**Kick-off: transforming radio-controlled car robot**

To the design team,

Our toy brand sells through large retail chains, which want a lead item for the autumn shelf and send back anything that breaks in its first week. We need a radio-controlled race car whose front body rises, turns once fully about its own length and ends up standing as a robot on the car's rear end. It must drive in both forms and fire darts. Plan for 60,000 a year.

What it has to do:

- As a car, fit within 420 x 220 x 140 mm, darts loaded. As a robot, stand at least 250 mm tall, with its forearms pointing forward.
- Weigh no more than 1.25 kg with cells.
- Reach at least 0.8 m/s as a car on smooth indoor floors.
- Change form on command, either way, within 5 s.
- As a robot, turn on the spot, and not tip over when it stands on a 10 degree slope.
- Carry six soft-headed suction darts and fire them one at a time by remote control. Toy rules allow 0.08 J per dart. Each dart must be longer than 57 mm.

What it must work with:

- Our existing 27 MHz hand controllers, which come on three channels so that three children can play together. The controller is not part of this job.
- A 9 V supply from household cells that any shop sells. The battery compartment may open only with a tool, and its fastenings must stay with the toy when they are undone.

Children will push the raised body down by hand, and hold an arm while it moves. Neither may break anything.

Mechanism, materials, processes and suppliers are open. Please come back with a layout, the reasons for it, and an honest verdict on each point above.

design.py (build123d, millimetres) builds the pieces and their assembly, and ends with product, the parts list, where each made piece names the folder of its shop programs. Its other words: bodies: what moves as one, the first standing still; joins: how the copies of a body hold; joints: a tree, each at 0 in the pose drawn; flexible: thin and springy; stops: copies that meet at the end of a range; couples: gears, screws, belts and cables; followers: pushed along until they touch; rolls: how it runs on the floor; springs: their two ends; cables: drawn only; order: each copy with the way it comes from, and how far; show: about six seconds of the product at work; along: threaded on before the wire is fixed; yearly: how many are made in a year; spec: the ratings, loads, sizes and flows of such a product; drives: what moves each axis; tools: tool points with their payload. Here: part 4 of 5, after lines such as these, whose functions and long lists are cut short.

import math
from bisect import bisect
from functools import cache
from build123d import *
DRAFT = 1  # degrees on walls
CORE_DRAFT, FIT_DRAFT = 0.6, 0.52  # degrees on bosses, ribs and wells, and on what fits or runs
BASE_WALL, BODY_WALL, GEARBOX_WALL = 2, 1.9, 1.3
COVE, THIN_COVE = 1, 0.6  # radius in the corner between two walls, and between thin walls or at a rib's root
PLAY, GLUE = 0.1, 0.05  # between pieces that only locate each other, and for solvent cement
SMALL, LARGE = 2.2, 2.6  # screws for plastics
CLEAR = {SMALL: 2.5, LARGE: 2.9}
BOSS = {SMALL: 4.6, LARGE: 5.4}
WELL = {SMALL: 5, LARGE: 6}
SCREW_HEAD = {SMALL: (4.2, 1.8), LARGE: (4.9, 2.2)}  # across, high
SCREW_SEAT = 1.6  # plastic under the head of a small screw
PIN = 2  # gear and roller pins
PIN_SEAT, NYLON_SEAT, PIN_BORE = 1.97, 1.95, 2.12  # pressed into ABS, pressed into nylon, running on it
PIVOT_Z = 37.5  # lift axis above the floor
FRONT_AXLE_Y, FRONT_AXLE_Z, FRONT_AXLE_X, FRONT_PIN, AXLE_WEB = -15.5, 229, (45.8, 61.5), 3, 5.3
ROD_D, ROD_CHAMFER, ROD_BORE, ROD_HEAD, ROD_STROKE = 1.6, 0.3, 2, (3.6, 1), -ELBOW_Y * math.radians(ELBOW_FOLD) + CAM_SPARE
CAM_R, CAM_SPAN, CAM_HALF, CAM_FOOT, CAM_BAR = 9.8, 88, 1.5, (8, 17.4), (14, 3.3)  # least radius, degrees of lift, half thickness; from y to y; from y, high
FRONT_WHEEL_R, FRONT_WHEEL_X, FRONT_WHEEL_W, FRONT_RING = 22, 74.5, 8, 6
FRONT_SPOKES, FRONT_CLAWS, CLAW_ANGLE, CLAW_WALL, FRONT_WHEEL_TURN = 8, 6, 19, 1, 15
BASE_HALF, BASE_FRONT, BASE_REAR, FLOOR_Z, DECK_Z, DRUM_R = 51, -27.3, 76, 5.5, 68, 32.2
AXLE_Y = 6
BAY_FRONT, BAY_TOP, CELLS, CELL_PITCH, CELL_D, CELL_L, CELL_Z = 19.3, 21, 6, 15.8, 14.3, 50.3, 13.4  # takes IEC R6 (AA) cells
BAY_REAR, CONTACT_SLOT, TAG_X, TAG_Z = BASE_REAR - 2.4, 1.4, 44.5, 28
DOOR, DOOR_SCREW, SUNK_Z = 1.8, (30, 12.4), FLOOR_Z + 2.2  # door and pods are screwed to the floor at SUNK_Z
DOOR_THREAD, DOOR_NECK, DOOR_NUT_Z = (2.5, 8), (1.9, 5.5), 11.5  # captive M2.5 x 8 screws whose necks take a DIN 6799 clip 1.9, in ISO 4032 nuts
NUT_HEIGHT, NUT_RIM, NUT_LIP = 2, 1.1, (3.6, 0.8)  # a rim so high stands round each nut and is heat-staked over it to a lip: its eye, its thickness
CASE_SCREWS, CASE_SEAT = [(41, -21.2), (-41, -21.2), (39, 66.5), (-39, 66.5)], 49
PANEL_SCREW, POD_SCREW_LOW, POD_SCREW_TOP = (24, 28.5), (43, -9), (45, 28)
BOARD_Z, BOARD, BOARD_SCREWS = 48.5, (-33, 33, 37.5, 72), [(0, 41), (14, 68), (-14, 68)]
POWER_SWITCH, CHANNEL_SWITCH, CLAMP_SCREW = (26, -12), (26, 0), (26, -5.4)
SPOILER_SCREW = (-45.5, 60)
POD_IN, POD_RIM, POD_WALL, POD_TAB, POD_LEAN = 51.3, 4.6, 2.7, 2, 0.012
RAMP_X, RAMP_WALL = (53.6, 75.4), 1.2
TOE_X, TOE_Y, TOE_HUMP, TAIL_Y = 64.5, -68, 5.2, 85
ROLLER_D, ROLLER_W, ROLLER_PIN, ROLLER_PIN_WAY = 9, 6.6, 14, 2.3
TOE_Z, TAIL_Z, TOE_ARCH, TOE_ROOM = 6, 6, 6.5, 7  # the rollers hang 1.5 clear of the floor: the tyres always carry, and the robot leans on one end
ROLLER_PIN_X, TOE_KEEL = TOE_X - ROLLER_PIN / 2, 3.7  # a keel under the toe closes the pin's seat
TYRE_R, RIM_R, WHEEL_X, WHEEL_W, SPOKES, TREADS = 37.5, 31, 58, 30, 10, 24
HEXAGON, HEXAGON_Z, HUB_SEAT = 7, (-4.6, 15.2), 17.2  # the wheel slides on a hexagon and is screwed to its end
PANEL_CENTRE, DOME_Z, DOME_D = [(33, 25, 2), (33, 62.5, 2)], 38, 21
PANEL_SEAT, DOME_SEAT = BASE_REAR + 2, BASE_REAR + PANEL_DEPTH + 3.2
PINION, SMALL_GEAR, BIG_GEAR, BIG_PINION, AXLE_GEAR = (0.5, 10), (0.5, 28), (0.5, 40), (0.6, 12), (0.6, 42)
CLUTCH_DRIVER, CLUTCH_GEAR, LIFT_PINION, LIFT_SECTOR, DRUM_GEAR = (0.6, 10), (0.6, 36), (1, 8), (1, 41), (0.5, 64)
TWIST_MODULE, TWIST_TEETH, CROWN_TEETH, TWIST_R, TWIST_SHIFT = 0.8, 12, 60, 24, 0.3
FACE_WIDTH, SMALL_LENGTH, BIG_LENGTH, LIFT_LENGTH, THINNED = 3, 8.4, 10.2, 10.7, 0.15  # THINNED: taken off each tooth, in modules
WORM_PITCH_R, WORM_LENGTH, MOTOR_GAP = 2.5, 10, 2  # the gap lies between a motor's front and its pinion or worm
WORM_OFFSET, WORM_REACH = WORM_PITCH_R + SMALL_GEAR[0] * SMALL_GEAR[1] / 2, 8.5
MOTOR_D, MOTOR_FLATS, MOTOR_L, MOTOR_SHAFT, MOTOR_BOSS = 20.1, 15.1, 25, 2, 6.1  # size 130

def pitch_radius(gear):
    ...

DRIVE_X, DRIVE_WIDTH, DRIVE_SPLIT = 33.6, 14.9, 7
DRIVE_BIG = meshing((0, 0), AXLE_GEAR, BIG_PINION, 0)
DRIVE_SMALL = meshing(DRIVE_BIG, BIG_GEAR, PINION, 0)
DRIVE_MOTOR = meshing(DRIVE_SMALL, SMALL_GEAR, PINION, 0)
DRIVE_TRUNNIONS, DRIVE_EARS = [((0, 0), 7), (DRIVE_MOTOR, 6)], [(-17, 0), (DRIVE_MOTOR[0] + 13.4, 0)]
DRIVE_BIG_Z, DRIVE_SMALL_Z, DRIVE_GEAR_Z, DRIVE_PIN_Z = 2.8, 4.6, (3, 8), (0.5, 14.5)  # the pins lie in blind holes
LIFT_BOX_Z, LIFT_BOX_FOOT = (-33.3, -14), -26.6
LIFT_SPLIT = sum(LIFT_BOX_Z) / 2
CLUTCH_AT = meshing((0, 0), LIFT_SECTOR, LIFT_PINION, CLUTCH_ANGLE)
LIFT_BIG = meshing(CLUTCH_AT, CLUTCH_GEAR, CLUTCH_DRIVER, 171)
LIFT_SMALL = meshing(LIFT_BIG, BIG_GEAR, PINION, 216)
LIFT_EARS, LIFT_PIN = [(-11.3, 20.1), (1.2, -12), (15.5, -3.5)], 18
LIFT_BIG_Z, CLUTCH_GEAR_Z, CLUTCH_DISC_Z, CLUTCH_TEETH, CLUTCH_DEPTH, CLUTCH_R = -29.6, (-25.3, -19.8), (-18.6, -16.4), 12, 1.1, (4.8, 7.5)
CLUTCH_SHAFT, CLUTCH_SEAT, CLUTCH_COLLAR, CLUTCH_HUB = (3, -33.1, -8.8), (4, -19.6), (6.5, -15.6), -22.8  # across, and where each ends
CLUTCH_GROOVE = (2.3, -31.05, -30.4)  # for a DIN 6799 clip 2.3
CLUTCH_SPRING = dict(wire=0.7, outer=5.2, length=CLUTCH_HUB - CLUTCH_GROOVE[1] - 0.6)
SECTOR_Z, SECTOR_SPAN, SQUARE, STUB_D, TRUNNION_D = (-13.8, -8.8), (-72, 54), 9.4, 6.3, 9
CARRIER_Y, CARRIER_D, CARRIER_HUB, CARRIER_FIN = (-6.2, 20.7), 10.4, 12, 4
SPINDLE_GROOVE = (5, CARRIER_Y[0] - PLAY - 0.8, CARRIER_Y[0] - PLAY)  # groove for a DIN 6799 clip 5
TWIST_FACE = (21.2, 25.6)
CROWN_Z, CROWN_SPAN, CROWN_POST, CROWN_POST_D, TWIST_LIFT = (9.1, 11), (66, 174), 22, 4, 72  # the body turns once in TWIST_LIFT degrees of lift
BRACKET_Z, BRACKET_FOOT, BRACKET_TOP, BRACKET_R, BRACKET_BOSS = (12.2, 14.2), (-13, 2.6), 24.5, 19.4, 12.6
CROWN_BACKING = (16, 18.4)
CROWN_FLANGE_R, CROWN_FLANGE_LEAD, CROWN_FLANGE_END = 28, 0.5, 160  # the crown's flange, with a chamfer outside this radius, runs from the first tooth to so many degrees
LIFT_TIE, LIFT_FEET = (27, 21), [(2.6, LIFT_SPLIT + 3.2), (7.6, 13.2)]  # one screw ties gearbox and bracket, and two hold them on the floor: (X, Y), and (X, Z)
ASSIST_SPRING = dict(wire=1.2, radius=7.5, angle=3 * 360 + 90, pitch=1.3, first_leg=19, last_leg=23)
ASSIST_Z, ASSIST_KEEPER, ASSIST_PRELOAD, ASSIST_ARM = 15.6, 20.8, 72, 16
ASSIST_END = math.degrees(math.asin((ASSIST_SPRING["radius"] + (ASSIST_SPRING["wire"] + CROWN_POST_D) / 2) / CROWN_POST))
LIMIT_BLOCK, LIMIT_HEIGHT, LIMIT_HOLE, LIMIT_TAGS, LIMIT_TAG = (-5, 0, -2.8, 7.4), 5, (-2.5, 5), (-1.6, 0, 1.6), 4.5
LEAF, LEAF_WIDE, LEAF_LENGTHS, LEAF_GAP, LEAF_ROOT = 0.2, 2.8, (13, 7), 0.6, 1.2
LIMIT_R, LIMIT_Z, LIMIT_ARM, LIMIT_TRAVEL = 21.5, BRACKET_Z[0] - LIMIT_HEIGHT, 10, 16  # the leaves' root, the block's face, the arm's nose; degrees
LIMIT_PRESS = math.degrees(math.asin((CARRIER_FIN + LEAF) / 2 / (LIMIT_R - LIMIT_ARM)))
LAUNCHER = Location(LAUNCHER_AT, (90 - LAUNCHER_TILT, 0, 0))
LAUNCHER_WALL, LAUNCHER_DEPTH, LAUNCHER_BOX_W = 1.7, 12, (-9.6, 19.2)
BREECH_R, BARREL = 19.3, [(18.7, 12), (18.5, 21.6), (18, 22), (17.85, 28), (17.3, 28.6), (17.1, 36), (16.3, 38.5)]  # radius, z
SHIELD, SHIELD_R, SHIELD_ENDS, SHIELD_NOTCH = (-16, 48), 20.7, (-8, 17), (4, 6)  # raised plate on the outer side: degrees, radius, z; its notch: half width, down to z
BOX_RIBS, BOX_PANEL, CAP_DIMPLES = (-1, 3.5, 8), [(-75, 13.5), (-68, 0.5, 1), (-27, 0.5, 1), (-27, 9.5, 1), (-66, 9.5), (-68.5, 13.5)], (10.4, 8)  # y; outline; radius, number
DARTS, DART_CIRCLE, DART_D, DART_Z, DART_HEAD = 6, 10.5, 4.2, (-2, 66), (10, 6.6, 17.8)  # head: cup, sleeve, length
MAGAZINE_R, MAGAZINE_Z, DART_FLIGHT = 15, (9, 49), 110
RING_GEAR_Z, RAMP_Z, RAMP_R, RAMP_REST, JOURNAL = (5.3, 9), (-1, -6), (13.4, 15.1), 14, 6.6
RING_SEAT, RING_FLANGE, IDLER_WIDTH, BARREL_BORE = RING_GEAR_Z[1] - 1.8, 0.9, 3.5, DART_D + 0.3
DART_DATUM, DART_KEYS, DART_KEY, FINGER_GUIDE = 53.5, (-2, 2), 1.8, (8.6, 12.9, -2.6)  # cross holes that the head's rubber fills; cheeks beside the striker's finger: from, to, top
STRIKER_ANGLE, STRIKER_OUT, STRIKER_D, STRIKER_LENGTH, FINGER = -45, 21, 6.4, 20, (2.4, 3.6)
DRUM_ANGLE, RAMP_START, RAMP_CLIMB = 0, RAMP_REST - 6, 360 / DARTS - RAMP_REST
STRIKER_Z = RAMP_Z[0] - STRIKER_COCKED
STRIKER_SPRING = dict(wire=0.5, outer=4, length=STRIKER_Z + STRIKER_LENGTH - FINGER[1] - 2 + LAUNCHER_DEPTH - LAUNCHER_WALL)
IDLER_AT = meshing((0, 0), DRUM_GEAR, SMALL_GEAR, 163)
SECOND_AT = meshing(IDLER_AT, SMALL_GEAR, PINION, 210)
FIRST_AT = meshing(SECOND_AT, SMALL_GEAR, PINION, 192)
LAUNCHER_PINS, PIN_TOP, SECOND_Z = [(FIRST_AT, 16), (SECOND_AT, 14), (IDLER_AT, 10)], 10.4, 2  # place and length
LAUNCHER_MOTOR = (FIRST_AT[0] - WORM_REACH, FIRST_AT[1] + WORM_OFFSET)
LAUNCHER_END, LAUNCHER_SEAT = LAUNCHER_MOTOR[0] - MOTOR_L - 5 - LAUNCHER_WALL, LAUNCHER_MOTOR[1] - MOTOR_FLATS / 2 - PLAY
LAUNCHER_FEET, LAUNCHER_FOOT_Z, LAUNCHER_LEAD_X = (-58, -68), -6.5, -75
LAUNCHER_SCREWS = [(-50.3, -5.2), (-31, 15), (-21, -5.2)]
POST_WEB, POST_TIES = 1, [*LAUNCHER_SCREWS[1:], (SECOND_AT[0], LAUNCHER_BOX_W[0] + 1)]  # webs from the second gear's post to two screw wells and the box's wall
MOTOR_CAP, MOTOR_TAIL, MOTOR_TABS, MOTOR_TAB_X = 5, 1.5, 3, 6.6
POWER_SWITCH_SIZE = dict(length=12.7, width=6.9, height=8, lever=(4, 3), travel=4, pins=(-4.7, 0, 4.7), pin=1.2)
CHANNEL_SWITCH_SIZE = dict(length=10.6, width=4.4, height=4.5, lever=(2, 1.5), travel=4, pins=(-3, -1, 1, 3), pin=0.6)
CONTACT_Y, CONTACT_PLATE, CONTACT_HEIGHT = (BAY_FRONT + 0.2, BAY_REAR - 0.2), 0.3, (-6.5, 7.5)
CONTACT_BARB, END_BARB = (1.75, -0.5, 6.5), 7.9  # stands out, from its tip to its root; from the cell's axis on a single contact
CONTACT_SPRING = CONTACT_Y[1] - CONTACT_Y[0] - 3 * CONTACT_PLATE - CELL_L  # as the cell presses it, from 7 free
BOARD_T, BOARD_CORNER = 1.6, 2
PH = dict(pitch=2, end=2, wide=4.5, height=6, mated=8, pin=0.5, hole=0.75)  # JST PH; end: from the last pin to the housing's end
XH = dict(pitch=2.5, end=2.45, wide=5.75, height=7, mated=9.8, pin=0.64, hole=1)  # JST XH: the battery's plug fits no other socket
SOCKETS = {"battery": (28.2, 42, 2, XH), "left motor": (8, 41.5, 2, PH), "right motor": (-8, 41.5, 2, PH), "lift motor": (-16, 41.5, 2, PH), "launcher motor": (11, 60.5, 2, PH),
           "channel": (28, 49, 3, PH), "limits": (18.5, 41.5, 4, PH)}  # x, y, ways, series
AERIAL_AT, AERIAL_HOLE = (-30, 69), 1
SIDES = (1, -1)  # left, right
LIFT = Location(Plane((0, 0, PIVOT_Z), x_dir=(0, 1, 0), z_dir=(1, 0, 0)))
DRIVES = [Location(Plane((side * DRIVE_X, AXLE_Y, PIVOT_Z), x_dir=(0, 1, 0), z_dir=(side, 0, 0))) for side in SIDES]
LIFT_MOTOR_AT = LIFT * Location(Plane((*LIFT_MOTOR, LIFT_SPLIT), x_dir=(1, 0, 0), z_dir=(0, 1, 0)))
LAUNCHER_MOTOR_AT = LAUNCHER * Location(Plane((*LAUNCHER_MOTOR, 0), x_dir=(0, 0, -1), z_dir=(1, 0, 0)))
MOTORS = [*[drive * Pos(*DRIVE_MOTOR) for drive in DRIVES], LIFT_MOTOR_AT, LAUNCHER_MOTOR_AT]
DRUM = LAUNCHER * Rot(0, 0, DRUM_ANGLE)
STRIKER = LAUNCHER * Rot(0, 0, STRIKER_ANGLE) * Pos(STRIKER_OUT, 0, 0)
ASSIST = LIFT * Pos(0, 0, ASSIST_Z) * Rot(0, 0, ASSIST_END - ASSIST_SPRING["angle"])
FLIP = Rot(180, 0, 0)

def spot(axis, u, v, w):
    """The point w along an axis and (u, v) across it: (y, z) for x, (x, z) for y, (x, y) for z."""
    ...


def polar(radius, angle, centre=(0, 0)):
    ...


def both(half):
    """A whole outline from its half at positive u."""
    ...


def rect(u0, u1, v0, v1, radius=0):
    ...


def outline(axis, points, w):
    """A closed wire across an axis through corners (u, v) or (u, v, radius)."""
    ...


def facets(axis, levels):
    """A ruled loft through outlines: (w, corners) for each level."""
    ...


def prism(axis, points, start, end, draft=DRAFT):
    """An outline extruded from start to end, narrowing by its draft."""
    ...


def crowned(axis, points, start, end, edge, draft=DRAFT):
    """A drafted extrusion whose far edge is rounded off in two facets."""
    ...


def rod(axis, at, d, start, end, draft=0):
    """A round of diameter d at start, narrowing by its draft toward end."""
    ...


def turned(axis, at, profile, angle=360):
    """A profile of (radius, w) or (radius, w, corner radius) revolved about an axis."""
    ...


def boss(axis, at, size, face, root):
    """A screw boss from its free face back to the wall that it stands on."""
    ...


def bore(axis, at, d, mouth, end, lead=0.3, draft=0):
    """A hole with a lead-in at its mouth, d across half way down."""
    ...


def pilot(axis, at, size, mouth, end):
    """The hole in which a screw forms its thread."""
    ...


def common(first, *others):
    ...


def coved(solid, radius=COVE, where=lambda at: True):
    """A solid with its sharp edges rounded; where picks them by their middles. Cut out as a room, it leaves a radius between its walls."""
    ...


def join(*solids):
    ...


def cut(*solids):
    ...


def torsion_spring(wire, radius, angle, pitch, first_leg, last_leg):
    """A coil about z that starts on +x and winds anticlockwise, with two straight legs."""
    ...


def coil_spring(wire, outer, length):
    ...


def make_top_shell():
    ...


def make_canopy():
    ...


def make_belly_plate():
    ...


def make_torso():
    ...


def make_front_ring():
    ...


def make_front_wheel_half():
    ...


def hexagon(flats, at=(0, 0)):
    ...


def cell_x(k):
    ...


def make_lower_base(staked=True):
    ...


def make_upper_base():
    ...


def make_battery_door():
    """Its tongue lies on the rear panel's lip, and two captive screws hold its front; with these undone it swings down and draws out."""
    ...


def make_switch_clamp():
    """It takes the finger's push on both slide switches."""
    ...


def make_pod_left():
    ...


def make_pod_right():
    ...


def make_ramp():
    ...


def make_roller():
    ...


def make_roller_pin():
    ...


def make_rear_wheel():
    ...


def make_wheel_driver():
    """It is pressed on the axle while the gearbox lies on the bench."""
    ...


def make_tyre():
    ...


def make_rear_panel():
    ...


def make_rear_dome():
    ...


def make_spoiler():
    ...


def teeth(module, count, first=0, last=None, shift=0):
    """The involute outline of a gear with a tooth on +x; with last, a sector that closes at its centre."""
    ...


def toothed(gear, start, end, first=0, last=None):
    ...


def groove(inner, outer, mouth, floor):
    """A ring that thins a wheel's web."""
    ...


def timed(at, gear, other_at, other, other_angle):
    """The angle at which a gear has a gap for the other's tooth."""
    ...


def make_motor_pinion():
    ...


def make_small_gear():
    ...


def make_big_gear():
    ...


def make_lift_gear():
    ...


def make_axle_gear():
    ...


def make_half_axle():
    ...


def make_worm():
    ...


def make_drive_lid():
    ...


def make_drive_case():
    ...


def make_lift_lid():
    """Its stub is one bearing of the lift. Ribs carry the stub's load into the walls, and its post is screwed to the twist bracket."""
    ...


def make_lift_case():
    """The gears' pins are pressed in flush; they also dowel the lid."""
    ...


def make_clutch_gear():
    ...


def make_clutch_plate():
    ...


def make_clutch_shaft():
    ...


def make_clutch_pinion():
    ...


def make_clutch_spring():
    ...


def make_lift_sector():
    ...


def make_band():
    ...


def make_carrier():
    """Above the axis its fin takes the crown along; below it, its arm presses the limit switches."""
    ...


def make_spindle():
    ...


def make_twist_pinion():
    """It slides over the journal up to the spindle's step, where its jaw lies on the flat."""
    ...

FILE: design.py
def make_crown_sector():
    low, high = CROWN_Z
    pitch, step = TWIST_MODULE * (TWIST_TEETH / 2 + TWIST_SHIFT), 360 // CROWN_TEETH
    inner, outer, fin = TWIST_FACE[0] + 0.2, TWIST_FACE[1] - 0.6, -CARRIER_FIN / 2

    def section(r):
        half = lambda z: ((math.pi / 2 - THINNED) * TWIST_MODULE / 2 + (z - pitch) * math.tan(math.radians(20))) * r / TWIST_R
        return [(side * half(z), z * r / TWIST_R) for z, side in ((pitch - TWIST_MODULE, -1), (pitch - TWIST_MODULE, 1), (pitch + 1.5 * TWIST_MODULE, 1), (pitch + 1.5 * TWIST_MODULE, -1))]

    tooth, root = facets("x", [(r, section(r)) for r in (inner + 0.1, outer - 0.15)]), (pitch + 1.25 * TWIST_MODULE) / TWIST_R
    first, span = CROWN_SPAN[0] - step / 2 - 0.5, CROWN_SPAN[1] - CROWN_SPAN[0] + step + 1
    with BuildPart() as crown:
        join(Rot(0, 0, first) * turned("z", (0, 0), [(5, high), (5, low), (inner - 0.1, low), (inner, inner * root), (outer, outer * root), (outer + 0.1, high)], span), rod("z", (0, 0), 13, low, BRACKET_Z[0] - PLAY))
        rim = CROWN_FLANGE_R + CROWN_FLANGE_LEAD
        flange = [(inner, high), (inner, low), (rim - 0.02, low), (rim, high - CROWN_FLANGE_LEAD), (CROWN_FLANGE_R, high)]  # it bears on the drum's thrust rib
        join(Rot(0, 0, CROWN_SPAN[0]) * turned("z", (0, 0), flange, CROWN_FLANGE_END - CROWN_SPAN[0]))
        join(*[Rot(0, 0, angle) * tooth for angle in range(CROWN_SPAN[0], CROWN_SPAN[1] + 1, step)])
        join(rod("z", (0, CROWN_POST), CROWN_POST_D + 0.02, high - 0.5, ASSIST_Z + 6, FIT_DRAFT))
        lug = [(fin, 13), (fin, inner + 0.2), (fin - 4.5, inner - 0.3), (fin - 4.5, 15)]  # the carrier's fin takes it along by this
        join(Rot(0, 0, TWIST_LIFT) * prism("z", lug, 5.9, low + 0.5, -FIT_DRAFT), Rot(0, 0, TWIST_LIFT) * prism("z", rect(fin - 5, 0, 5, inner + 0.1), low, high, 0))
        cut(bore("z", (0, 0), TRUNNION_D + 0.15, low, 13))
    return crown.part


def limit_seat(k):
    """Where the limit switch for upright (0) or for lowered (1) lies; its leaves point at the lift axis."""
    return Rot(0, 0, 90 + 90 * k) * Pos(-LIMIT_R, 0, LIMIT_Z)


def assist_post():
    start = ASSIST_END - ASSIST_SPRING["angle"]
    return polar(ASSIST_ARM, start - 90, polar(ASSIST_SPRING["radius"] + (ASSIST_SPRING["wire"] + CROWN_POST_D) / 2, start))


def make_twist_bracket():
    """The crown's post bears on its shoulder, which holds the crown while the carrier swings."""
    (inner, outer), (foot_x, foot_z), stop = BRACKET_Z, LIFT_FEET[1], CROWN_POST_D / 2
    floor, roof = FLOOR_Z + BASE_WALL - PIVOT_Z, BAY_TOP + BASE_WALL - PIVOT_Z
    plate = [(BRACKET_FOOT[0], floor), (BRACKET_FOOT[1], floor), (BRACKET_FOOT[1], LIFT_BOX_FOOT), (BAY_FRONT - 2, LIFT_BOX_FOOT), (BAY_FRONT - 1.7, roof + PLAY), (30, roof + PLAY), (30, BRACKET_TOP, 3),
             (stop, BRACKET_TOP), (stop, BRACKET_R), (-BRACKET_R, BRACKET_R, BRACKET_R - 0.1), (-BRACKET_R, -6, 6), (BRACKET_FOOT[0], -14, 10)]
    x0, x1, y0, y1 = LIMIT_BLOCK
    with BuildPart() as bracket:
        join(prism("z", plate, inner, outer, 0), Rot(0, 0, 86) * turned("z", (0, 0), rect(*CROWN_BACKING, CROWN_Z[1] + PLAY, inner + 0.5), 90))  # this arc holds the crown in mesh
        join(rod("z", (0, 0), BRACKET_BOSS, outer - 0.5, ASSIST_Z + 6, CORE_DRAFT), rod("z", assist_post(), CROWN_POST_D + 0.02, outer - 0.5, ASSIST_Z + 2.5, FIT_DRAFT))
        join(rod("z", LIFT_TIE, BOSS[LARGE] + 2.8, outer, inner - 1.5, DRAFT), prism("z", rect(foot_x - 2.8, foot_x + 2.8, LIFT_BOX_FOOT, LIFT_BOX_FOOT + 8.4), inner + 0.5, foot_z - 2.8, 0),
             prism("z", rect(foot_x - 2.8, foot_x + 2.8, LIFT_BOX_FOOT, LIFT_BOX_FOOT + 8.4), inner + 0.5, foot_z + 2.8, 0))
        for place in (limit_seat(0), limit_seat(1)):  # a fence, a boss, and a window for the tags
            join(place * prism("z", rect(x0 - 1.3, x0 - 0.05, y0 + 0.5, y1 - 0.5), LIMIT_HEIGHT - 0.9, LIMIT_HEIGHT + 0.5, 0), place * boss("z", LIMIT_HOLE, SMALL, 10.2, outer - LIMIT_Z - 0.5))
            cut(place * pilot("z", LIMIT_HOLE, SMALL, LIMIT_HEIGHT, 11), place * prism("z", rect(x0 + 1.3, x1 - 1.3, LIMIT_TAGS[0] - 0.7, LIMIT_TAGS[2] + 0.7), LIMIT_HEIGHT, 11, -DRAFT))
        cut(bore("z", (0, 0), TRUNNION_D + 0.02, inner, ASSIST_Z + 6, 0.3, FIT_DRAFT), bore("z", LIFT_TIE, BOSS[LARGE] + PLAY, inner - 1.5, inner, 0.5), rod("z", LIFT_TIE, CLEAR[LARGE], inner, outer),
            pilot("y", LIFT_FEET[1], LARGE, LIFT_BOX_FOOT, LIFT_BOX_FOOT + 7))
    return bracket.part


def make_arm_cam():
    """It stands in a pocket of the base and is held down by its bar under the twist bracket. The heel of both is chamfered to clear the floor's cove."""
    floor, roof, (front, rear), (bar, high) = FLOOR_Z + BASE_WALL - PIVOT_Z, BAY_TOP + BASE_WALL - PIVOT_Z + PLAY, CAM_FOOT, CAM_BAR
    radius = lambda lift: CAM_R + ROD_STROKE * (1 + math.cos(math.pi * lift / CAM_SPAN)) / 2
    track = [polar(radius(lift), lift - 90) for lift in range(0, CAM_SPAN + 1, CAM_SPAN // 8)]
    first, last = polar(radius(0), -98), polar(CAM_R, 10)
    with BuildPart() as cam:
        with BuildSketch(Plane.XY.offset(-CAM_HALF)):
            with BuildLine():
                RadiusArc(first, track[0], -radius(0))
                Spline(*track, tangents=((1, 0), polar(1, CAM_SPAN)))
                RadiusArc(track[-1], last, -CAM_R)
                Polyline(last, (10.5, 4), (20.5, 4), (24, roof), (rear, roof), (rear, floor + COVE), (rear - COVE, floor), (front, floor), (front, -25), (first[0], first[1] - 3.2), first)
            make_face()
        extrude(amount=2 * CAM_HALF)
        join(prism("z", [(bar, floor + PLAY), (rear - PLAY - COVE, floor + PLAY), (rear - PLAY, floor + PLAY + COVE), (rear - PLAY, floor + high), (bar, floor + high)], 0, BRACKET_Z[1], FIT_DRAFT))
    return cam.part


def make_assist_spring():
    return torsion_spring(**ASSIST_SPRING)


# ---- Launcher
def launcher_box(face, wall=0):
    low, high = LAUNCHER_BOX_W
    return facets("z", [(z, rect(LAUNCHER_END + wall + lean, -5, low + wall + lean, high - wall - lean, 2)) for z, lean in ((0, 0), (face - math.copysign(wall, face), 0.13))])


def launcher_half(face):
    """What both halves of the housing share: the gear box with the motor's cradle."""
    way, (x, y) = math.copysign(1, face), LAUNCHER_MOTOR
    wall = face - way * LAUNCHER_WALL
    with BuildPart() as half:
        join(launcher_box(face), turned("z", (0, 0), [(0, 0), (BREECH_R, 0), (BREECH_R - 0.25, face, 1.6), (0, face)]))
        end = SHIELD_ENDS[way > 0]
        sector = prism("z", [(0, 0), polar(2 * SHIELD_R, SHIELD[0]), polar(2 * SHIELD_R, SHIELD[1])], 0, end)
        shield = common(turned("z", (0, 0), [(BREECH_R - 1.5, 0), (SHIELD_R, 0), (SHIELD_R - 0.3, end - way), (SHIELD_R - 1.3, end), (BREECH_R - 1.5, end)]), sector)
        join(shield.cut(Rot(0, 0, sum(SHIELD) / 2 - 6) * prism("z", rect(0, 30, -SHIELD_NOTCH[0], SHIELD_NOTCH[0]), SHIELD_NOTCH[1], 30, -3)))
        join(rod("z", polar(STRIKER_OUT, STRIKER_ANGLE), STRIKER_D + 3.2, 0, face if way < 0 else STRIKER_LENGTH + 0.5, DRAFT))
        breech = rod("z", (0, 0), 2 * (BREECH_R - 2), 0, wall if way < 0 else RING_GEAR_Z[1] + RING_FLANGE + 0.2, 1.5 * DRAFT)
        cut(coved(launcher_box(face, LAUNCHER_WALL), COVE, lambda at: abs(at.Z) > 1), coved(breech, COVE, lambda at: at.Z < -1) if way < 0 else breech)
        for u in (x + 0.85, x - MOTOR_L - 0.85):
            join(prism("z", rect(u - 0.7, u + 0.7, 5 if u > x else y + 2, LAUNCHER_BOX_W[1] - 1), 0 if u > x else way * 4, wall + way * 0.5, -CORE_DRAFT))
        join(prism("z", rect(x - 3.6, x - 2.4, LAUNCHER_BOX_W[0] + 1, LAUNCHER_SEAT), 0, wall + way * 0.5, -CORE_DRAFT))
        cut(rod("x", (y, 0), MOTOR_BOSS + PLAY, x - 1, x + 3), rod("y", (LAUNCHER_LEAD_X, 0), 3.4, LAUNCHER_BOX_W[0] - 1, LAUNCHER_BOX_W[0] + 3))
        cut(Rot(0, 0, STRIKER_ANGLE) * prism("z", rect(14, STRIKER_OUT, -FINGER[0] / 2 - 0.3, FINGER[0] / 2 + 0.3), 0, wall if way < 0 else RING_GEAR_Z[1] + 0.2, FIT_DRAFT))
    return half.part


def boss_tie(at, root):
    """Fills the slit between a screw boss and the box's nearer long wall."""
    side = min(LAUNCHER_BOX_W, key=lambda y: abs(y - at[1]))
    return prism("z", rect(at[0] - 1.6, at[0] + 1.6, at[1], side - math.copysign(0.8, side)), 0, root, -CORE_DRAFT)


def make_launcher_front():
    wall = LAUNCHER_DEPTH - LAUNCHER_WALL
    with BuildPart() as front:
        join(launcher_half(LAUNCHER_DEPTH), turned("z", (0, 0), [(0, 10), (BARREL[0][0] + 0.05, 10), *BARREL, (0, BARREL[-1][1])]))
        join(crowned("z", rect(-7, 7, 14, 20.6, 1.5), 0, 27, 1.5).cut(rod("z", (0, 0), 2 * BREECH_R - 2, 0, 10)))  # sight rail
        join(*[crowned("z", rect(LAUNCHER_END + 5, -44, y - 1, y + 1, 0.8), LAUNCHER_DEPTH - 0.5, LAUNCHER_DEPTH + 0.7, 0.4) for y in BOX_RIBS],
             crowned("z", rect(-40, -37.6, LAUNCHER_BOX_W[0] + 1, LAUNCHER_BOX_W[1] - 1, 0.8), LAUNCHER_DEPTH - 0.5, LAUNCHER_DEPTH + 1, 0.4))
        cut(turned("z", (0, 0), [(0, 5), (MAGAZINE_R + 0.75, 5), (MAGAZINE_R + 0.3, 35.5), (MAGAZINE_R - 0.1, 36), (MAGAZINE_R - 0.1, 40), (0, 40)]))
        cut(bore("z", polar(STRIKER_OUT, STRIKER_ANGLE), STRIKER_D + 0.02, 0, STRIKER_LENGTH - 1.2, 0.3, FIT_DRAFT), prism("z", rect(-4.5, 4.5, 14, 16.6), 5, 25))
        for at, top in ((FIRST_AT, SMALL_LENGTH - 1.5), (IDLER_AT, RING_GEAR_Z[0] + IDLER_WIDTH)):
            join(rod("z", at, 4.4, top + 0.15, wall + 0.5, -CORE_DRAFT))
        cut(rod("z", SECOND_AT, 7, 5, SECOND_Z + SMALL_LENGTH + 0.15), *[rod("z", at, PIN + 0.04, 0, wall + 0.3) for at in (FIRST_AT, IDLER_AT)])
        for at in LAUNCHER_SCREWS:
            join(boss("z", at, SMALL, 0, wall + 0.5), boss_tie(at, wall + 0.5))
            cut(pilot("z", at, SMALL, 0, wall - 0.5))
    return front.part


def make_launcher_back():
    wall = LAUNCHER_WALL - LAUNCHER_DEPTH
    tube, (start, reach, guide_top), near, far = polar(STRIKER_OUT, STRIKER_ANGLE), FINGER_GUIDE, FINGER[0] / 2 + 0.13, FINGER[0] / 2 + 2.3
    cheek = [(start, near), *[(math.sqrt(reach ** 2 - v ** 2), v) for v in (near, far)], (start, far)]
    with BuildPart() as back:
        join(launcher_half(-LAUNCHER_DEPTH), turned("z", (0, 0), [(0, -11), (13, -11), (12, -12.8), (0, -12.8)]))
        cut(prism("z", BOX_PANEL, -LAUNCHER_DEPTH, 0.4 - LAUNCHER_DEPTH, 15), *[rod("z", polar(CAP_DIMPLES[0], 360 / CAP_DIMPLES[1] * k), 1.8, -12.8, -12.1, 15) for k in range(CAP_DIMPLES[1])])
        cut(groove(6.4, 8.2, -12.8, -12.2), bore("z", tube, STRIKER_D + 0.25, 0, wall, 0.2, FIT_DRAFT))
        join(rod("z", (0, 0), JOURNAL + 3, wall - 0.5, wall + 3.5, CORE_DRAFT), rod("z", tube, 2.7, wall - 0.5, wall + 7, 2))
        join(*[Rot(0, 0, STRIKER_ANGLE) * prism("z", [(u, side * v) for u, v in cheek], wall - 0.5, guide_top, CORE_DRAFT) for side in (1, -1)])
        for tie in POST_TIES:  # the second gear's pin is held at this end only, so its post is braced
            span = Vector(tie) - Vector(SECOND_AT)
            join(Plane(SECOND_AT, x_dir=span) * prism("z", rect(0, span.length, -POST_WEB / 2, POST_WEB / 2), 0, wall - 0.5, -CORE_DRAFT))
        for (at, length), top in zip(LAUNCHER_PINS, (-FACE_WIDTH / 2, SECOND_Z, RING_GEAR_Z[0])):
            join(rod("z", at, 3.7, top - 0.15, wall - 0.5, -CORE_DRAFT))
            cut(rod("z", at, PIN_SEAT, top, PIN_TOP - length))
        for x in LAUNCHER_FEET:
            join(prism("z", rect(x - LARGE, x + LARGE, LAUNCHER_BOX_W[0] + 1, LAUNCHER_SEAT), LAUNCHER_FOOT_Z + LARGE + 0.1, wall - 0.5, -CORE_DRAFT))
            cut(pilot("y", (x, LAUNCHER_FOOT_Z), LARGE, LAUNCHER_BOX_W[0], LAUNCHER_SEAT - 1))
        for at in LAUNCHER_SCREWS:
            join(rod("z", at, WELL[SMALL] + 2, 0, wall - 0.5, -CORE_DRAFT))
            cut(rod("z", at, WELL[SMALL] - 0.4, -SCREW_SEAT, -13, -CORE_DRAFT), rod("z", at, CLEAR[SMALL], 1, -3))
        cut(bore("z", (0, 0), JOURNAL + 0.2, wall + 3.5, wall, 0.3, FIT_DRAFT))
    return back.part


def dart_places():
    return [polar(DART_CIRCLE, 360 / DARTS * k) for k in range(DARTS)]


def make_dart_drum():
    low, high = MAGAZINE_Z
    lean, cup, seat = (high - low) * math.tan(math.radians(CORE_DRAFT)), DART_HEAD[1] - 0.24, DART_Z[1] - DART_HEAD[2]
    with BuildPart() as drum:
        join(turned("z", (0, 0), [(MAGAZINE_R - 1.3, low), (MAGAZINE_R, low), (MAGAZINE_R - lean, high - 1), (MAGAZINE_R - lean - 0.8, high), (4, high), (3, high + 1), (0, high + 1), (0, high - 1.8), (MAGAZINE_R - 1.3 - lean, high - 2.2)]))
        join(rod("z", (0, 0), BOSS[SMALL], low, high - 0.5, -CORE_DRAFT))
        half = BARREL_BORE / 2 + 0.95
        barrel = common(prism("z", [(DART_CIRCLE - half, -half, half - 0.1), (MAGAZINE_R, -half), (MAGAZINE_R, half), (DART_CIRCLE - half, half, half - 0.1)], low, high - 0.5, -FIT_DRAFT), rod("z", (0, 0), 2 * MAGAZINE_R - 1.6, low, high))
        with PolarLocations(0, DARTS):  # a barrel for each dart, on a web that also keys the ramp ring
            add(barrel.fuse(prism("z", rect(2, DART_CIRCLE, -0.45, 0.45), low, high - 0.5, -0.5)))
        add(coved(drum.part, THIN_COVE, lambda at: low + 1 < at.Z < high - 1.5 and math.hypot(at.X, at.Y) < MAGAZINE_R - 1), mode=Mode.REPLACE)
        cut(*[rod("z", at, cup, seat, high + 0.1) for at in dart_places()])
        join(*[rod("z", polar(cup / 2 + 0.3, 360 / DARTS * k + turn, at), 1, seat - 0.3, high - 0.1) for k, at in enumerate(dart_places()) for turn in (60, 180, 300)])  # three ribs in each cup grip the dart's soft head
        cut(*[rod("z", at, BARREL_BORE, low, seat, -FIT_DRAFT) for at in dart_places()], pilot("z", (0, 0), SMALL, low, low + 8), rod("z", (0, 0), 2.6, high + 1, low + 12, 0.5))
    return drum.part


def ramp_section(share):
    (inner, outer), (rest, peak) = RAMP_R, RAMP_Z
    drop = (rest - peak) * share + 0.02
    lean, angle = 0.05 + 0.022 * drop, RAMP_CLIMB * share
    return Wire.make_polygon([(*polar(r, angle), z) for r, z in ((inner + lean, rest - drop), (outer - lean, rest - drop), (outer - 0.035, rest + 0.5), (inner + 0.035, rest + 0.5))])


def make_ramp_ring():
    (inner, outer), rest, top = RAMP_R, RAMP_Z[0], RING_GEAR_Z[1]
    end = LAUNCHER_WALL - LAUNCHER_DEPTH + 0.15
    with BuildPart() as ring:
        join(Solid.make_loft([Pos(0, 0, z) * teeth(DRUM_GEAR[0] * share, DRUM_GEAR[1]) for z, share in zip(RING_GEAR_Z, (0.993, 1))], ruled=True))  # the teeth have draft
        join(rod("z", (0, 0), 2 * outer, rest, top - 1, -1.3 * DRAFT), turned("z", (0, 0), rect(MAGAZINE_R + 0.15, pitch_radius(DRUM_GEAR) + 0.6, top, top + RING_FLANGE)))  # the smooth flange takes the striker's thrust
        cut(rod("z", (0, 0), 2 * inner, rest, RING_SEAT, 1.3 * DRAFT))
        join(rod("z", (0, 0), JOURNAL, end, end + 4, -FIT_DRAFT), rod("z", (0, 0), JOURNAL + 1.6, end + 3.6, top - 1, -CORE_DRAFT))
        ramp = Solid.make_loft([ramp_section(k / 4) for k in range(5)])
        with PolarLocations(0, DARTS, start_angle=RAMP_START):
            add(ramp)
        join(*[Rot(0, 0, 360 / DARTS * k) * prism("z", rect(3.6, 6.6, side * 0.55, side * 1.6), top - 0.5, top + 2.5, 0) for k in range(0, DARTS, 2) for side in (1, -1)])  # forks on the drum's webs
        cut(*[bore("z", at, BARREL_BORE + 0.1, top, 0, 0.4) for at in dart_places()], rod("z", (0, 0), CLEAR[SMALL], -20, 20), rod("z", (0, 0), JOURNAL - 1.9, end, RING_SEAT, FIT_DRAFT))
    return ring.part


def make_idler():
    with BuildPart() as gear:
        join(toothed(SMALL_GEAR, 0, IDLER_WIDTH))
        cut(groove(2.6, 5, 0, 1.6), bore("z", (0, 0), PIN_BORE, 0, 5, 0.2))
    return gear.part


def make_striker():
    """Its finger points to -x and has its striking face on z = 0. Finger, cheeks, bore and ramps are greased."""
    wide, thick = FINGER
    with BuildPart() as striker:
        join(rod("z", (0, 0), STRIKER_D, -thick, STRIKER_LENGTH - thick - 0.4, FIT_DRAFT), prism("z", rect(DART_CIRCLE - STRIKER_OUT - 1, -2.4, -wide / 2, wide / 2), -thick, 0, FIT_DRAFT))
        join(facets("z", [(z, rect(x, -2.4, lean - wide / 2, wide / 2 - lean)) for z, x, lean in ((-0.2, RAMP_R[1] + 0.6 - STRIKER_OUT, 0.05), (5, -3.2, 0.1))]))  # gusset, clear of the ramps
        cut(rod("z", (0, 0), 4.45, -thick, STRIKER_LENGTH - thick - 2, FIT_DRAFT))
    return striker.part


def make_striker_spring():
    return coil_spring(**STRIKER_SPRING)


@cache
def make_dart_shaft():
    tail, end, radius = DART_Z[0] - DART_DATUM, DART_Z[1] - DART_DATUM - 7, DART_D / 2
    with BuildPart() as shaft:
        join(turned("z", (0, 0), [(0, tail), (radius - 0.4, tail), (radius, tail + 0.6), (radius, tail + 11), (radius - 0.6, tail + 11.5), (radius - 0.6, tail + 13), (radius, tail + 14), (radius, end - 0.6), (radius - 0.4, end), (0, end)]))
        cut(*[rod("x", (0, z), DART_KEY, -DART_D, DART_D) for z in DART_KEYS])
    return shaft.part


def dart_cup():
    tip = DART_Z[1] - DART_DATUM
    return turned("z", (0, 0), [(0, tip), (DART_HEAD[0] / 2 - 0.5, tip), (1.5, tip - 3, 2), (0, tip - 3)])


def make_dart_head():
    """It is moulded over the shaft and through its cross holes."""
    (cup, sleeve, length), tip = DART_HEAD, DART_Z[1] - DART_DATUM
    with BuildPart() as head:
        join(turned("z", (0, 0), [(0, tip - length), (sleeve / 2 - 0.15, tip - length), (sleeve / 2, tip - 4, 2), (cup / 2, tip - 0.7), (cup / 2, tip), (0, tip)]))
        cut(dart_cup(), make_dart_shaft())
    return head.part


# ---- Bought parts
def motor_can(less, start, end):
    return common(rod("z", (0, 0), MOTOR_D - less, start, end), prism("z", rect(-15, 15, (less - MOTOR_FLATS) / 2, (MOTOR_FLATS - less) / 2), start, end, 0))


def make_motor():
    with BuildPart() as motor:
        join(motor_can(0, 0, MOTOR_CAP - MOTOR_L))
        fillet(motor.faces().sort_by(Axis.Z)[-1].edges(), 0.9)
        join(motor_can(1, MOTOR_CAP - MOTOR_L, -MOTOR_L), rod("z", (0, 0), MOTOR_BOSS, 1.6, -MOTOR_L - MOTOR_TAIL))
        with Locations((-MOTOR_TAB_X, 0, -MOTOR_L - MOTOR_TABS / 2), (MOTOR_TAB_X, 0, -MOTOR_L - MOTOR_TABS / 2)):
            Box(0.4, 2, MOTOR_TABS)
        cut(rod("z", (0, 0), MOTOR_SHAFT + 0.04, 2, -2.6))
    return motor.part


def steel_pin(length, start=0):
    with BuildPart() as pin:
        join(rod("z", (0, 0), PIN, start, length))
        chamfer(pin.edges().filter_by(GeomType.CIRCLE), 0.2)
    return pin.part


def tapping_screw(size, length):
    across, high = SCREW_HEAD[size]
    with BuildPart() as screw:
        join(turned("z", (0, 0), [(0, -length), (0.1 * size, -length), (size / 2, 0.8 * size - length), (size / 2, 0), (across / 2, 0), (across / 2, high, 0.45 * high), (0, high)]))
        with BuildSketch(Plane.XY.offset(high)):  # cross recess
            Rectangle(size, 0.22 * size)
            Rectangle(0.22 * size, size)
        extrude(amount=-0.55 * high, mode=Mode.SUBTRACT)
    return screw.part


def machine_screw(d, length, neck=(0, 0)):
    """A pan head screw; a captive one has a neck (across, long) under its head."""
    shank = [(d / 2, -neck[1]), (neck[0] / 2, -neck[1]), (neck[0] / 2, 0)] if neck[1] else [(d / 2, 0)]
    with BuildPart() as screw:
        join(turned("z", (0, 0), [(0, -length), (d / 2 - 0.3, -length), (d / 2, 0.3 - length), *shank, (2.5, 0), (2.5, 2.1, 1.1), (0, 2.1)]))
        with BuildSketch(Plane.XY.offset(2.1)):  # cross recess
            Rectangle(d, 0.55)
            Rectangle(0.55, d)
        extrude(amount=-1.2, mode=Mode.SUBTRACT)
    return screw.part


def make_nut():
    with BuildPart() as nut:
        join(prism("z", hexagon(5), 0, NUT_HEIGHT, 0))
        cut(rod("z", (0, 0), DOOR_THREAD[0], 0, NUT_HEIGHT))
    return nut.part


def e_clip(neck, outside, thick):
    with BuildPart() as clip:
        with BuildSketch():
            Circle(outside / 2)
            Circle(neck / 2, mode=Mode.SUBTRACT)
            Polygon(*[(x, side * y) for side in (-1, 1) for x, y in ((0, 0.42 * neck), (neck / 2, 0.42 * neck), (0.55 * outside, 0.7 * neck))[::-side]], align=None, mode=Mode.SUBTRACT)
        extrude(amount=thick)
    return clip.part


def make_limit_case():
    with BuildPart() as case:
        join(prism("z", rect(*LIMIT_BLOCK, 0.4), 0, LIMIT_HEIGHT, 0))
        cut(rod("z", LIMIT_HOLE, SMALL + 0.1, 0, LIMIT_HEIGHT), rod("z", (0, 0), 2 * LEAF_ROOT + 0.1, (LIMIT_HEIGHT - LEAF_WIDE - 0.1) / 2, (LIMIT_HEIGHT + LEAF_WIDE + 0.1) / 2))
    return case.part


def make_limit_lever():
    """The long leaf between its two contact leaves."""
    with BuildPart() as leaves:
        with BuildSketch(Plane.XY.offset(LIMIT_HEIGHT / 2)):
            Circle(LEAF_ROOT)
            Rectangle(LEAF_LENGTHS[0], LEAF, align=(Align.MIN, Align.CENTER))
            with Locations((0, LEAF_GAP + LEAF), (0, -LEAF_GAP - LEAF)):
                Rectangle(LEAF_LENGTHS[1], LEAF, align=(Align.MIN, Align.CENTER))
        extrude(amount=LEAF_WIDE / 2, both=True)
    return leaves.part


def make_limit_terminals():
    with BuildPart() as tags:
        with Locations(*[(LIMIT_HOLE[0], y, LIMIT_HEIGHT + LIMIT_TAG / 2) for y in LIMIT_TAGS]):
            Box(1.2, LEAF, LIMIT_TAG)
    return tags.part


def slide_switch(length, width, height, lever, travel, pins, pin):
    """Its face lies on z = 0, the lever points down and the tags up."""
    with BuildPart() as switch:
        Box(length, width, height, align=(Align.CENTER, Align.CENTER, Align.MIN))
        Box(lever[0] + travel + 0.2, lever[1] + 0.2, 2, mode=Mode.SUBTRACT)
        with Locations(*[(x, 0, height + 1.6) for x in pins]):
            Box(pin, 0.4, 3.2)
    return switch.part


def slide_lever(lever, travel, **_):
    with BuildPart() as knob:
        with Locations((-travel / 2, 0, 0.95)):
            Box(*lever, 4.95, align=(Align.CENTER, Align.CENTER, Align.MAX))
    return knob.part


def make_cell():
    radius = CELL_D / 2
    with BuildPart() as cell:
        join(turned("z", (0, 0), [(0, 0), (radius, 0, 0.5), (radius, CELL_L - 1.2, 0.5), (2.55, CELL_L - 1.2), (2.55, CELL_L), (0, CELL_L)]))
    return cell.part


def contact(springs, domes, x0, x1, barb, tag=None):
    """A contact plate on y = 0 with a conical spring for each minus and a dome for each plus. Its lanced barb clicks over a ledge of the bay."""
    face, (low, high), (out, tip, root) = CONTACT_PLATE + CONTACT_SPRING, CONTACT_HEIGHT, CONTACT_BARB
    with BuildPart() as plate:
        join(prism("y", rect(x0, x1, low, high, 0.5), 0, CONTACT_PLATE, 0))
        join(*[turned("y", (x, 0), [(4, 0.1), (4.6, 0.1), (2.6, face), (2, face)]) for x in springs], *[rod("y", (x, 0), 6, CONTACT_PLATE, 2 * CONTACT_PLATE, 45) for x in domes])
        cut(prism("y", rect(barb - 0.6, barb + 0.6, tip - 0.3, root), 0, CONTACT_PLATE, 0))
        join(prism("x", [(0, root), (out - CONTACT_PLATE, tip), (out, tip), (CONTACT_PLATE, root), (CONTACT_PLATE, root + 0.5), (0, root + 0.5)], barb - 0.5, barb + 0.5, 0))
        if tag is not None:
            join(prism("y", rect(tag - 1.5, tag + 1.5, high - 1, TAG_Z - CELL_Z, 0.5), 0, CONTACT_PLATE, 0))
    return plate.part


def socket(ways, pitch, end, wide, height, pin, **_):
    half, side = (ways - 1) * pitch / 2 + end, wide / 2
    with BuildPart() as housing:
        join(prism("z", rect(-half, half, -side, side), 0, height, 0))
        cut(prism("z", rect(0.5 - half, half - 0.5, 0.5 - side, side - 0.5), 1.5, height, 0), prism("z", rect(-0.6, 0.6, 0, wide), 2, height, 0))
        with GridLocations(pitch, 0, ways, 1):
            Box(pin, pin, 3.4, align=(Align.CENTER, Align.CENTER, Align.MAX))
    return housing.part


def plug(ways, pitch, end, wide, height, mated, **_):
    half, side = (ways - 1) * pitch / 2 + end, wide / 2
    with BuildPart() as housing:
        join(prism("z", rect(0.49 - half, half - 0.49, 0.49 - side, side - 0.49), 1.5, height, 0), prism("z", rect(0.1 - half, half - 0.1, -side, side), height, mated, 0))
        join(prism("z", rect(-0.5, 0.5, 0, side), 2.5, height, 0))  # key
        with Locations((0, 0, mated)), GridLocations(pitch, 0, ways, 1):
            Box(1.4, 1.6, 3, mode=Mode.SUBTRACT)
    return housing.part


def socket_pin(name, k):
    x, y, ways, series = SOCKETS[name]
    return x + (k - (ways - 1) / 2) * series["pitch"], y


def make_board():
    with BuildPart() as board:
        with BuildSketch():
            add(Face(outline("z", rect(*BOARD, BOARD_CORNER), 0)))
            with Locations(*BOARD_SCREWS):
                Circle(CLEAR[SMALL] / 2, mode=Mode.SUBTRACT)
            for name, (_, _, ways, series) in SOCKETS.items():
                with Locations(*[socket_pin(name, k) for k in range(ways)]):
                    Circle(series["hole"] / 2, mode=Mode.SUBTRACT)
            with Locations(AERIAL_AT):
                Circle(AERIAL_HOLE / 2, mode=Mode.SUBTRACT)
        extrude(amount=BOARD_T)
    return board.part


# ---- Placing
def facing(axis, at, w, way):
    """At w along an axis, with a piece's z pointing one way or the other along it."""
    return Location(Plane(spot(axis, *at, w), x_dir=spot(axis, 1, 0, 0), z_dir=spot(axis, 0, 0, way)))


def wheel_at(at, z, angle):
    return Pos(*at, z) * Rot(0, 0, angle)


def worm_at(wheel_angle, toward, wheel_side):
    """A worm on its motor, turned so that its groove takes a tooth of the wheel."""
    return Pos(0, 0, MOTOR_GAP) * Rot(0, 0, wheel_side - 360 * (WORM_REACH - MOTOR_GAP) / (math.pi * SMALL_GEAR[0]) + (wheel_angle - toward) * SMALL_GEAR[1])


def drive_train():
    big = timed(DRIVE_BIG, BIG_PINION, (0, 0), AXLE_GEAR, 0)
    small = timed(DRIVE_SMALL, PINION, DRIVE_BIG, BIG_GEAR, big)
    return wheel_at(DRIVE_BIG, DRIVE_BIG_Z + BIG_LENGTH, big) * FLIP, wheel_at(DRIVE_SMALL, DRIVE_SMALL_Z, small), wheel_at(DRIVE_MOTOR, MOTOR_GAP, timed(DRIVE_MOTOR, PINION, DRIVE_SMALL, SMALL_GEAR, small))

def lift_train():
    clutch = timed(CLUTCH_AT, LIFT_PINION, (0, 0), LIFT_SECTOR, 0)
    big = timed(LIFT_BIG, CLUTCH_DRIVER, CLUTCH_AT, CLUTCH_GEAR, clutch)
    small = timed(LIFT_SMALL, PINION, LIFT_BIG, BIG_GEAR, big)
    return LIFT * wheel_at(CLUTCH_AT, 0, clutch), LIFT * wheel_at(LIFT_BIG, LIFT_BIG_Z, big), LIFT * wheel_at(LIFT_SMALL, LIFT_SPLIT + FACE_WIDTH / 2, small) * FLIP, LIFT_MOTOR_AT * worm_at(small, 180, 0)


def launcher_train():
    idler = timed(IDLER_AT, SMALL_GEAR, (0, 0), DRUM_GEAR, DRUM_ANGLE)
    second = timed(SECOND_AT, PINION, IDLER_AT, SMALL_GEAR, idler)
    first = timed(FIRST_AT, PINION, SECOND_AT, SMALL_GEAR, second)
    return LAUNCHER * wheel_at(IDLER_AT, RING_GEAR_Z[0], idler), LAUNCHER * wheel_at(SECOND_AT, SECOND_Z, second), LAUNCHER * wheel_at(FIRST_AT, -FACE_WIDTH / 2, first), LAUNCHER_MOTOR_AT * worm_at(first, 90, 270)


def cell_at(k):
    """Odd cells have their plus to the front."""
    front = CONTACT_Y[0] + CONTACT_PLATE
    return facing("y", (cell_x(k), CELL_Z), *((front + CONTACT_PLATE + CELL_L, -1) if k % 2 else (front + CONTACT_SPRING, 1)))


def contact_at(k, rear):
    return Pos(cell_x(k), CONTACT_Y[rear], CELL_Z) * Rot(0, 0, 180 * rear)


def sockets_at(ways, series):
    return [Pos(x, y, BOARD_Z + BOARD_T) for x, y, *kind in SOCKETS.values() if kind == [ways, series]]


LIMITS = [LIFT * limit_seat(k) for k in (0, 1)]

if __name__ == "__main__":
    drive_big, drive_small, drive_pinion = drive_train()
    clutch, lift_big, lift_small, lift_worm = lift_train()
    idler, launcher_second, launcher_first, launcher_worm = launcher_train()
    small_gear, big_gear, worm, motor, shaft = make_small_gear(), make_big_gear(), make_worm(), make_motor(), steel_pin(9, -2.5)
    ramp, roller, rear_wheel, tyre, cell = make_ramp(), make_roller(), make_rear_wheel(), make_tyre(), make_cell()
    drive_lid, drive_case, axle_gear = make_drive_lid(), make_drive_case(), make_axle_gear()
    front_ring, front_wheel_half, dart_shaft, dart_head = make_front_ring(), make_front_wheel_half(), make_dart_shaft(), make_dart_head()
    short_screw, long_screw, large_screw = tapping_screw(SMALL, 6.5), tapping_screw(SMALL, 9.5), tapping_screw(LARGE, 8)
    front_wheels = [facing("x", (FRONT_AXLE_Y, FRONT_AXLE_Z), side * FRONT_WHEEL_X, side) * Rot(0, 0, -side * FRONT_WHEEL_TURN) for side in SIDES]
    rear_wheels = [facing("x", (AXLE_Y, PIVOT_Z), side * WHEEL_X, side) for side in SIDES]
    darts = [DRUM * Pos(*at, DART_DATUM) for at in dart_places()]
    power, channel_select = Pos(*POWER_SWITCH, FLOOR_Z + BASE_WALL), Pos(*CHANNEL_SWITCH, FLOOR_Z + BASE_WALL)
    assembly = Compound(children=[
        Pos() * make_lower_base(),  # Lower base-1
        Pos() * make_upper_base(),  # Upper base-1
        Pos() * make_battery_door(),  # Battery door-1
        Pos() * make_pod_left(),  # Left pod-1
        Pos() * make_pod_right(),  # Right pod-1
        *[Pos(x, 0, 0) * ramp for x in (0, -sum(RAMP_X))],  # Pod ramp
        *[facing("x", at, x, 1) * roller for x, at in ((TOE_X, (TOE_Y, TOE_Z)), (-TOE_X, (TOE_Y, TOE_Z)), (0, (TAIL_Y, TAIL_Z)))],  # Roller
        *[facing("x", at, x, way) * make_roller_pin() for x, at, way in ((ROLLER_PIN_X, (TOE_Y, TOE_Z), 1), (-ROLLER_PIN_X, (TOE_Y, TOE_Z), -1), (ROLLER_PIN / 2, (TAIL_Y, TAIL_Z), -1))],  # Roller pin
        *[place * make_wheel_driver() for place in rear_wheels],  # Wheel driver
        *[place * Pos(0, 0, HUB_SEAT) * large_screw for place in rear_wheels],  # Wheel screw
        *[place * rear_wheel for place in rear_wheels],  # Rear wheel
        *[place * tyre for place in rear_wheels],  # Tyre
        Pos() * make_rear_panel(),  # Rear panel-1
        facing("y", (0, DOME_Z), DOME_SEAT, 1) * make_rear_dome(),  # Rear dome-1
        Pos() * make_spoiler(),  # Spoiler-1
        *[facing("z", at, CASE_SEAT, -1) * large_screw for at in CASE_SCREWS],  # Base screw
        *[facing("z", at, SUNK_Z - DOOR, -1) * machine_screw(*DOOR_THREAD, DOOR_NECK) for at in both([DOOR_SCREW])],  # Door screw
        *[Pos(*at, SUNK_Z + PLAY) * Rot(0, 0, 90) * e_clip(DOOR_NECK[0], 4.5, 0.5) for at in both([DOOR_SCREW])],  # Door clip
        *[Pos(*at, DOOR_NUT_Z) * make_nut() for at in both([DOOR_SCREW])],  # Door nut
        *[facing("z", at, z, way) * large_screw for half, z, way in ((POD_SCREW_LOW, SUNK_Z - POD_TAB, -1), (POD_SCREW_TOP, DECK_Z + POD_TAB, 1)) for at in both([half])],  # Pod screw
        *[facing("y", at, PANEL_SEAT, 1) * large_screw for at in both([PANEL_SCREW])],  # Panel screw
        facing("z", SPOILER_SCREW, DECK_Z - BASE_WALL, -1) * large_screw,  # Spoiler screw-1
        *[place * motor for place in MOTORS],  # Motor
        *[place * shaft for place in MOTORS],  # Motor shaft
        *[drive * drive_lid for drive in DRIVES],  # Drive lid
        *[drive * drive_case for drive in DRIVES],  # Drive case
        *[drive * drive_pinion * make_motor_pinion() for drive in DRIVES],  # Motor pinion
        *[place * small_gear for place in (*[drive * drive_small for drive in DRIVES], lift_small, launcher_first, launcher_second)],  # Small gear
        *[drive * drive_big * big_gear for drive in DRIVES],  # Big gear
        lift_big * make_lift_gear(),  # Lift gear-1
        *[drive * axle_gear for drive in DRIVES],  # Axle gear
        *[drive * make_half_axle() for drive in DRIVES],  # Half axle
        *[drive * Pos(*at, DRIVE_PIN_Z[0]) * steel_pin(DRIVE_PIN_Z[1] - DRIVE_PIN_Z[0]) for drive in DRIVES for at in (DRIVE_SMALL, DRIVE_BIG)],  # Drive pin
        *[drive * Pos(*at, DRIVE_SPLIT + SCREW_SEAT) * short_screw for drive in DRIVES for at in DRIVE_EARS],  # Drive screw
        LIFT * make_lift_case(),  # Lift case-1
        LIFT * make_lift_lid(),  # Lift lid-1
        *[place * worm for place in (lift_worm, launcher_worm)],  # Worm
        clutch * make_clutch_gear(),  # Clutch gear-1
        clutch * make_clutch_plate(),  # Clutch plate-1
        clutch * make_clutch_shaft(),  # Clutch shaft-1
        clutch * make_clutch_pinion(),  # Clutch pinion-1
        clutch * Pos(0, 0, CLUTCH_HUB - CLUTCH_SPRING["length"]) * make_clutch_spring(),  # Clutch spring-1
        LIFT * Pos(*CLUTCH_AT, CLUTCH_GROOVE[1]) * e_clip(CLUTCH_GROOVE[0], 6, 0.6),  # Clutch clip-1
        *[LIFT * Pos(*at, LIFT_BOX_Z[0]) * steel_pin(LIFT_PIN) for at in (LIFT_SMALL, LIFT_BIG)],  # Lift pin
        LIFT * Pos(*LIFT_TIE, BRACKET_Z[1]) * large_screw,  # Tie screw-1
        *[LIFT * facing("y", at, LIFT_BOX_FOOT - BASE_WALL, -1) * large_screw for at in LIFT_FEET],  # Lift foot screw
        *[LIFT * facing("z", at, LIFT_SPLIT - SCREW_SEAT, -1) * short_screw for at in LIFT_EARS],  # Lift screw
        LIFT * make_lift_sector(),  # Lift sector-1
        LIFT * make_carrier(),  # Carrier-1
        LIFT * make_band(),  # Band-1
        LIFT * make_crown_sector(),  # Crown sector-1
        LIFT * make_twist_bracket(),  # Twist bracket-1
        LIFT * make_arm_cam(),  # Arm cam-1
        ASSIST * make_assist_spring(),  # Assist spring-1
        Pos(0, 0, PIVOT_Z) * make_spindle(),  # Spindle-1
        Pos(0, 0, PIVOT_Z) * make_twist_pinion(),  # Twist pinion-1
        Pos(0, 0, PIVOT_Z + CARRIER_Y[0] - PLAY - 0.75) * Rot(0, 0, 90) * e_clip(SPINDLE_GROOVE[0], 11, 0.7),  # Spindle clip-1
        *[place * make_limit_case() for place in LIMITS],  # Limit switch
        *[place * make_limit_terminals() for place in LIMITS],  # Limit terminals
        *[place * Rot(0, 0, pressed) * make_limit_lever() for place, pressed in zip(LIMITS, (LIMIT_PRESS, 0))],  # Limit lever
        *[place * facing("z", LIMIT_HOLE, 0, -1) * long_screw for place in LIMITS],  # Limit screw
        power * slide_switch(**POWER_SWITCH_SIZE),  # Power switch-1
        power * slide_lever(**POWER_SWITCH_SIZE),  # Power lever-1
        channel_select * slide_switch(**CHANNEL_SWITCH_SIZE),  # Channel switch-1
        channel_select * slide_lever(**CHANNEL_SWITCH_SIZE),  # Channel lever-1
        Pos() * make_switch_clamp(),  # Switch clamp-1
        power * Pos(0, CLAMP_SCREW[1] - POWER_SWITCH[1], POWER_SWITCH_SIZE["height"] + SCREW_SEAT) * long_screw,  # Clamp screw-1
        *[cell_at(k) * cell for k in range(CELLS)],  # Cell
        *[contact_at(k + 0.5, 0) * contact([-CELL_PITCH / 2], [CELL_PITCH / 2], 0.75 - CELL_PITCH, CELL_PITCH - 0.75, 0) for k in range(0, CELLS - 1, 2)],  # Bridge contact
        *[contact_at(k + 0.5, 1) * contact([CELL_PITCH / 2], [-CELL_PITCH / 2], 0.75 - CELL_PITCH, CELL_PITCH - 0.75, 0) for k in range(1, CELLS - 1, 2)],  # Rear bridge contact
        contact_at(0, 1) * contact([], [0], -7.15, 8.9, END_BARB, TAG_X + cell_x(0)),  # Plus contact-1
        contact_at(CELLS - 1, 1) * contact([0], [], -8.9, 7.15, -END_BARB, cell_x(CELLS - 1) - TAG_X),  # Minus contact-1
        Pos(0, 0, BOARD_Z) * make_board(),  # Receiver board-1
        *[Pos(*at, BOARD_Z + BOARD_T) * short_screw for at in BOARD_SCREWS],  # Board screw
        *[place * socket(2, **XH) for place in sockets_at(2, XH)],  # Battery socket
        *[place * plug(2, **XH) for place in sockets_at(2, XH)],  # Battery plug
        *[place * socket(2, **PH) for place in sockets_at(2, PH)],  # Two-way socket
        *[place * plug(2, **PH) for place in sockets_at(2, PH)],  # Two-way plug
        *[place * socket(3, **PH) for place in sockets_at(3, PH)],  # Three-way socket
        *[place * plug(3, **PH) for place in sockets_at(3, PH)],  # Three-way plug
        *[place * socket(4, **PH) for place in sockets_at(4, PH)],  # Four-way socket
        *[place * plug(4, **PH) for place in sockets_at(4, PH)],  # Four-way plug
        LAUNCHER * make_launcher_front(),  # Launcher front-1
        LAUNCHER * make_launcher_back(),  # Launcher back-1
        DRUM * make_dart_drum(),  # Dart drum-1
        DRUM * make_ramp_ring(),  # Ramp ring-1
        DRUM * facing("z", (0, 0), RING_SEAT, -1) * short_screw,  # Drum screw-1
        idler * make_idler(),  # Idler-1
        STRIKER * Pos(0, 0, STRIKER_Z) * make_striker(),  # Striker-1
        STRIKER * Pos(0, 0, LAUNCHER_WALL - LAUNCHER_DEPTH) * make_striker_spring(),  # Striker spring-1
        LAUNCHER * Pos(*FIRST_AT, PIN_TOP) * FLIP * steel_pin(LAUNCHER_PINS[0][1]),  # First gear pin-1
        LAUNCHER * Pos(*SECOND_AT, PIN_TOP) * FLIP * steel_pin(LAUNCHER_PINS[1][1]),  # Second gear pin-1
        LAUNCHER * Pos(*IDLER_AT, PIN_TOP) * FLIP * steel_pin(LAUNCHER_PINS[2][1]),  # Idler pin-1
        *[LAUNCHER * facing("z", at, -SCREW_SEAT, -1) * short_screw for at in LAUNCHER_SCREWS],  # Launcher screw
        *[LAUNCHER * facing("y", (x, LAUNCHER_FOOT_Z), LAUNCHER_BOX_W[0] - BASE_WALL, -1) * large_screw for x in LAUNCHER_FEET],  # Launcher foot screw
        *[place * dart_shaft for place in darts],  # Dart shaft
        *[place * dart_head for place in darts],  # Dart head
        Pos() * make_belly_plate(),  # Belly plate-1
        Pos() * make_top_shell(),  # Top shell-1
        Pos() * make_canopy(),  # Canopy-1
        Pos() * make_torso(),  # Torso-1
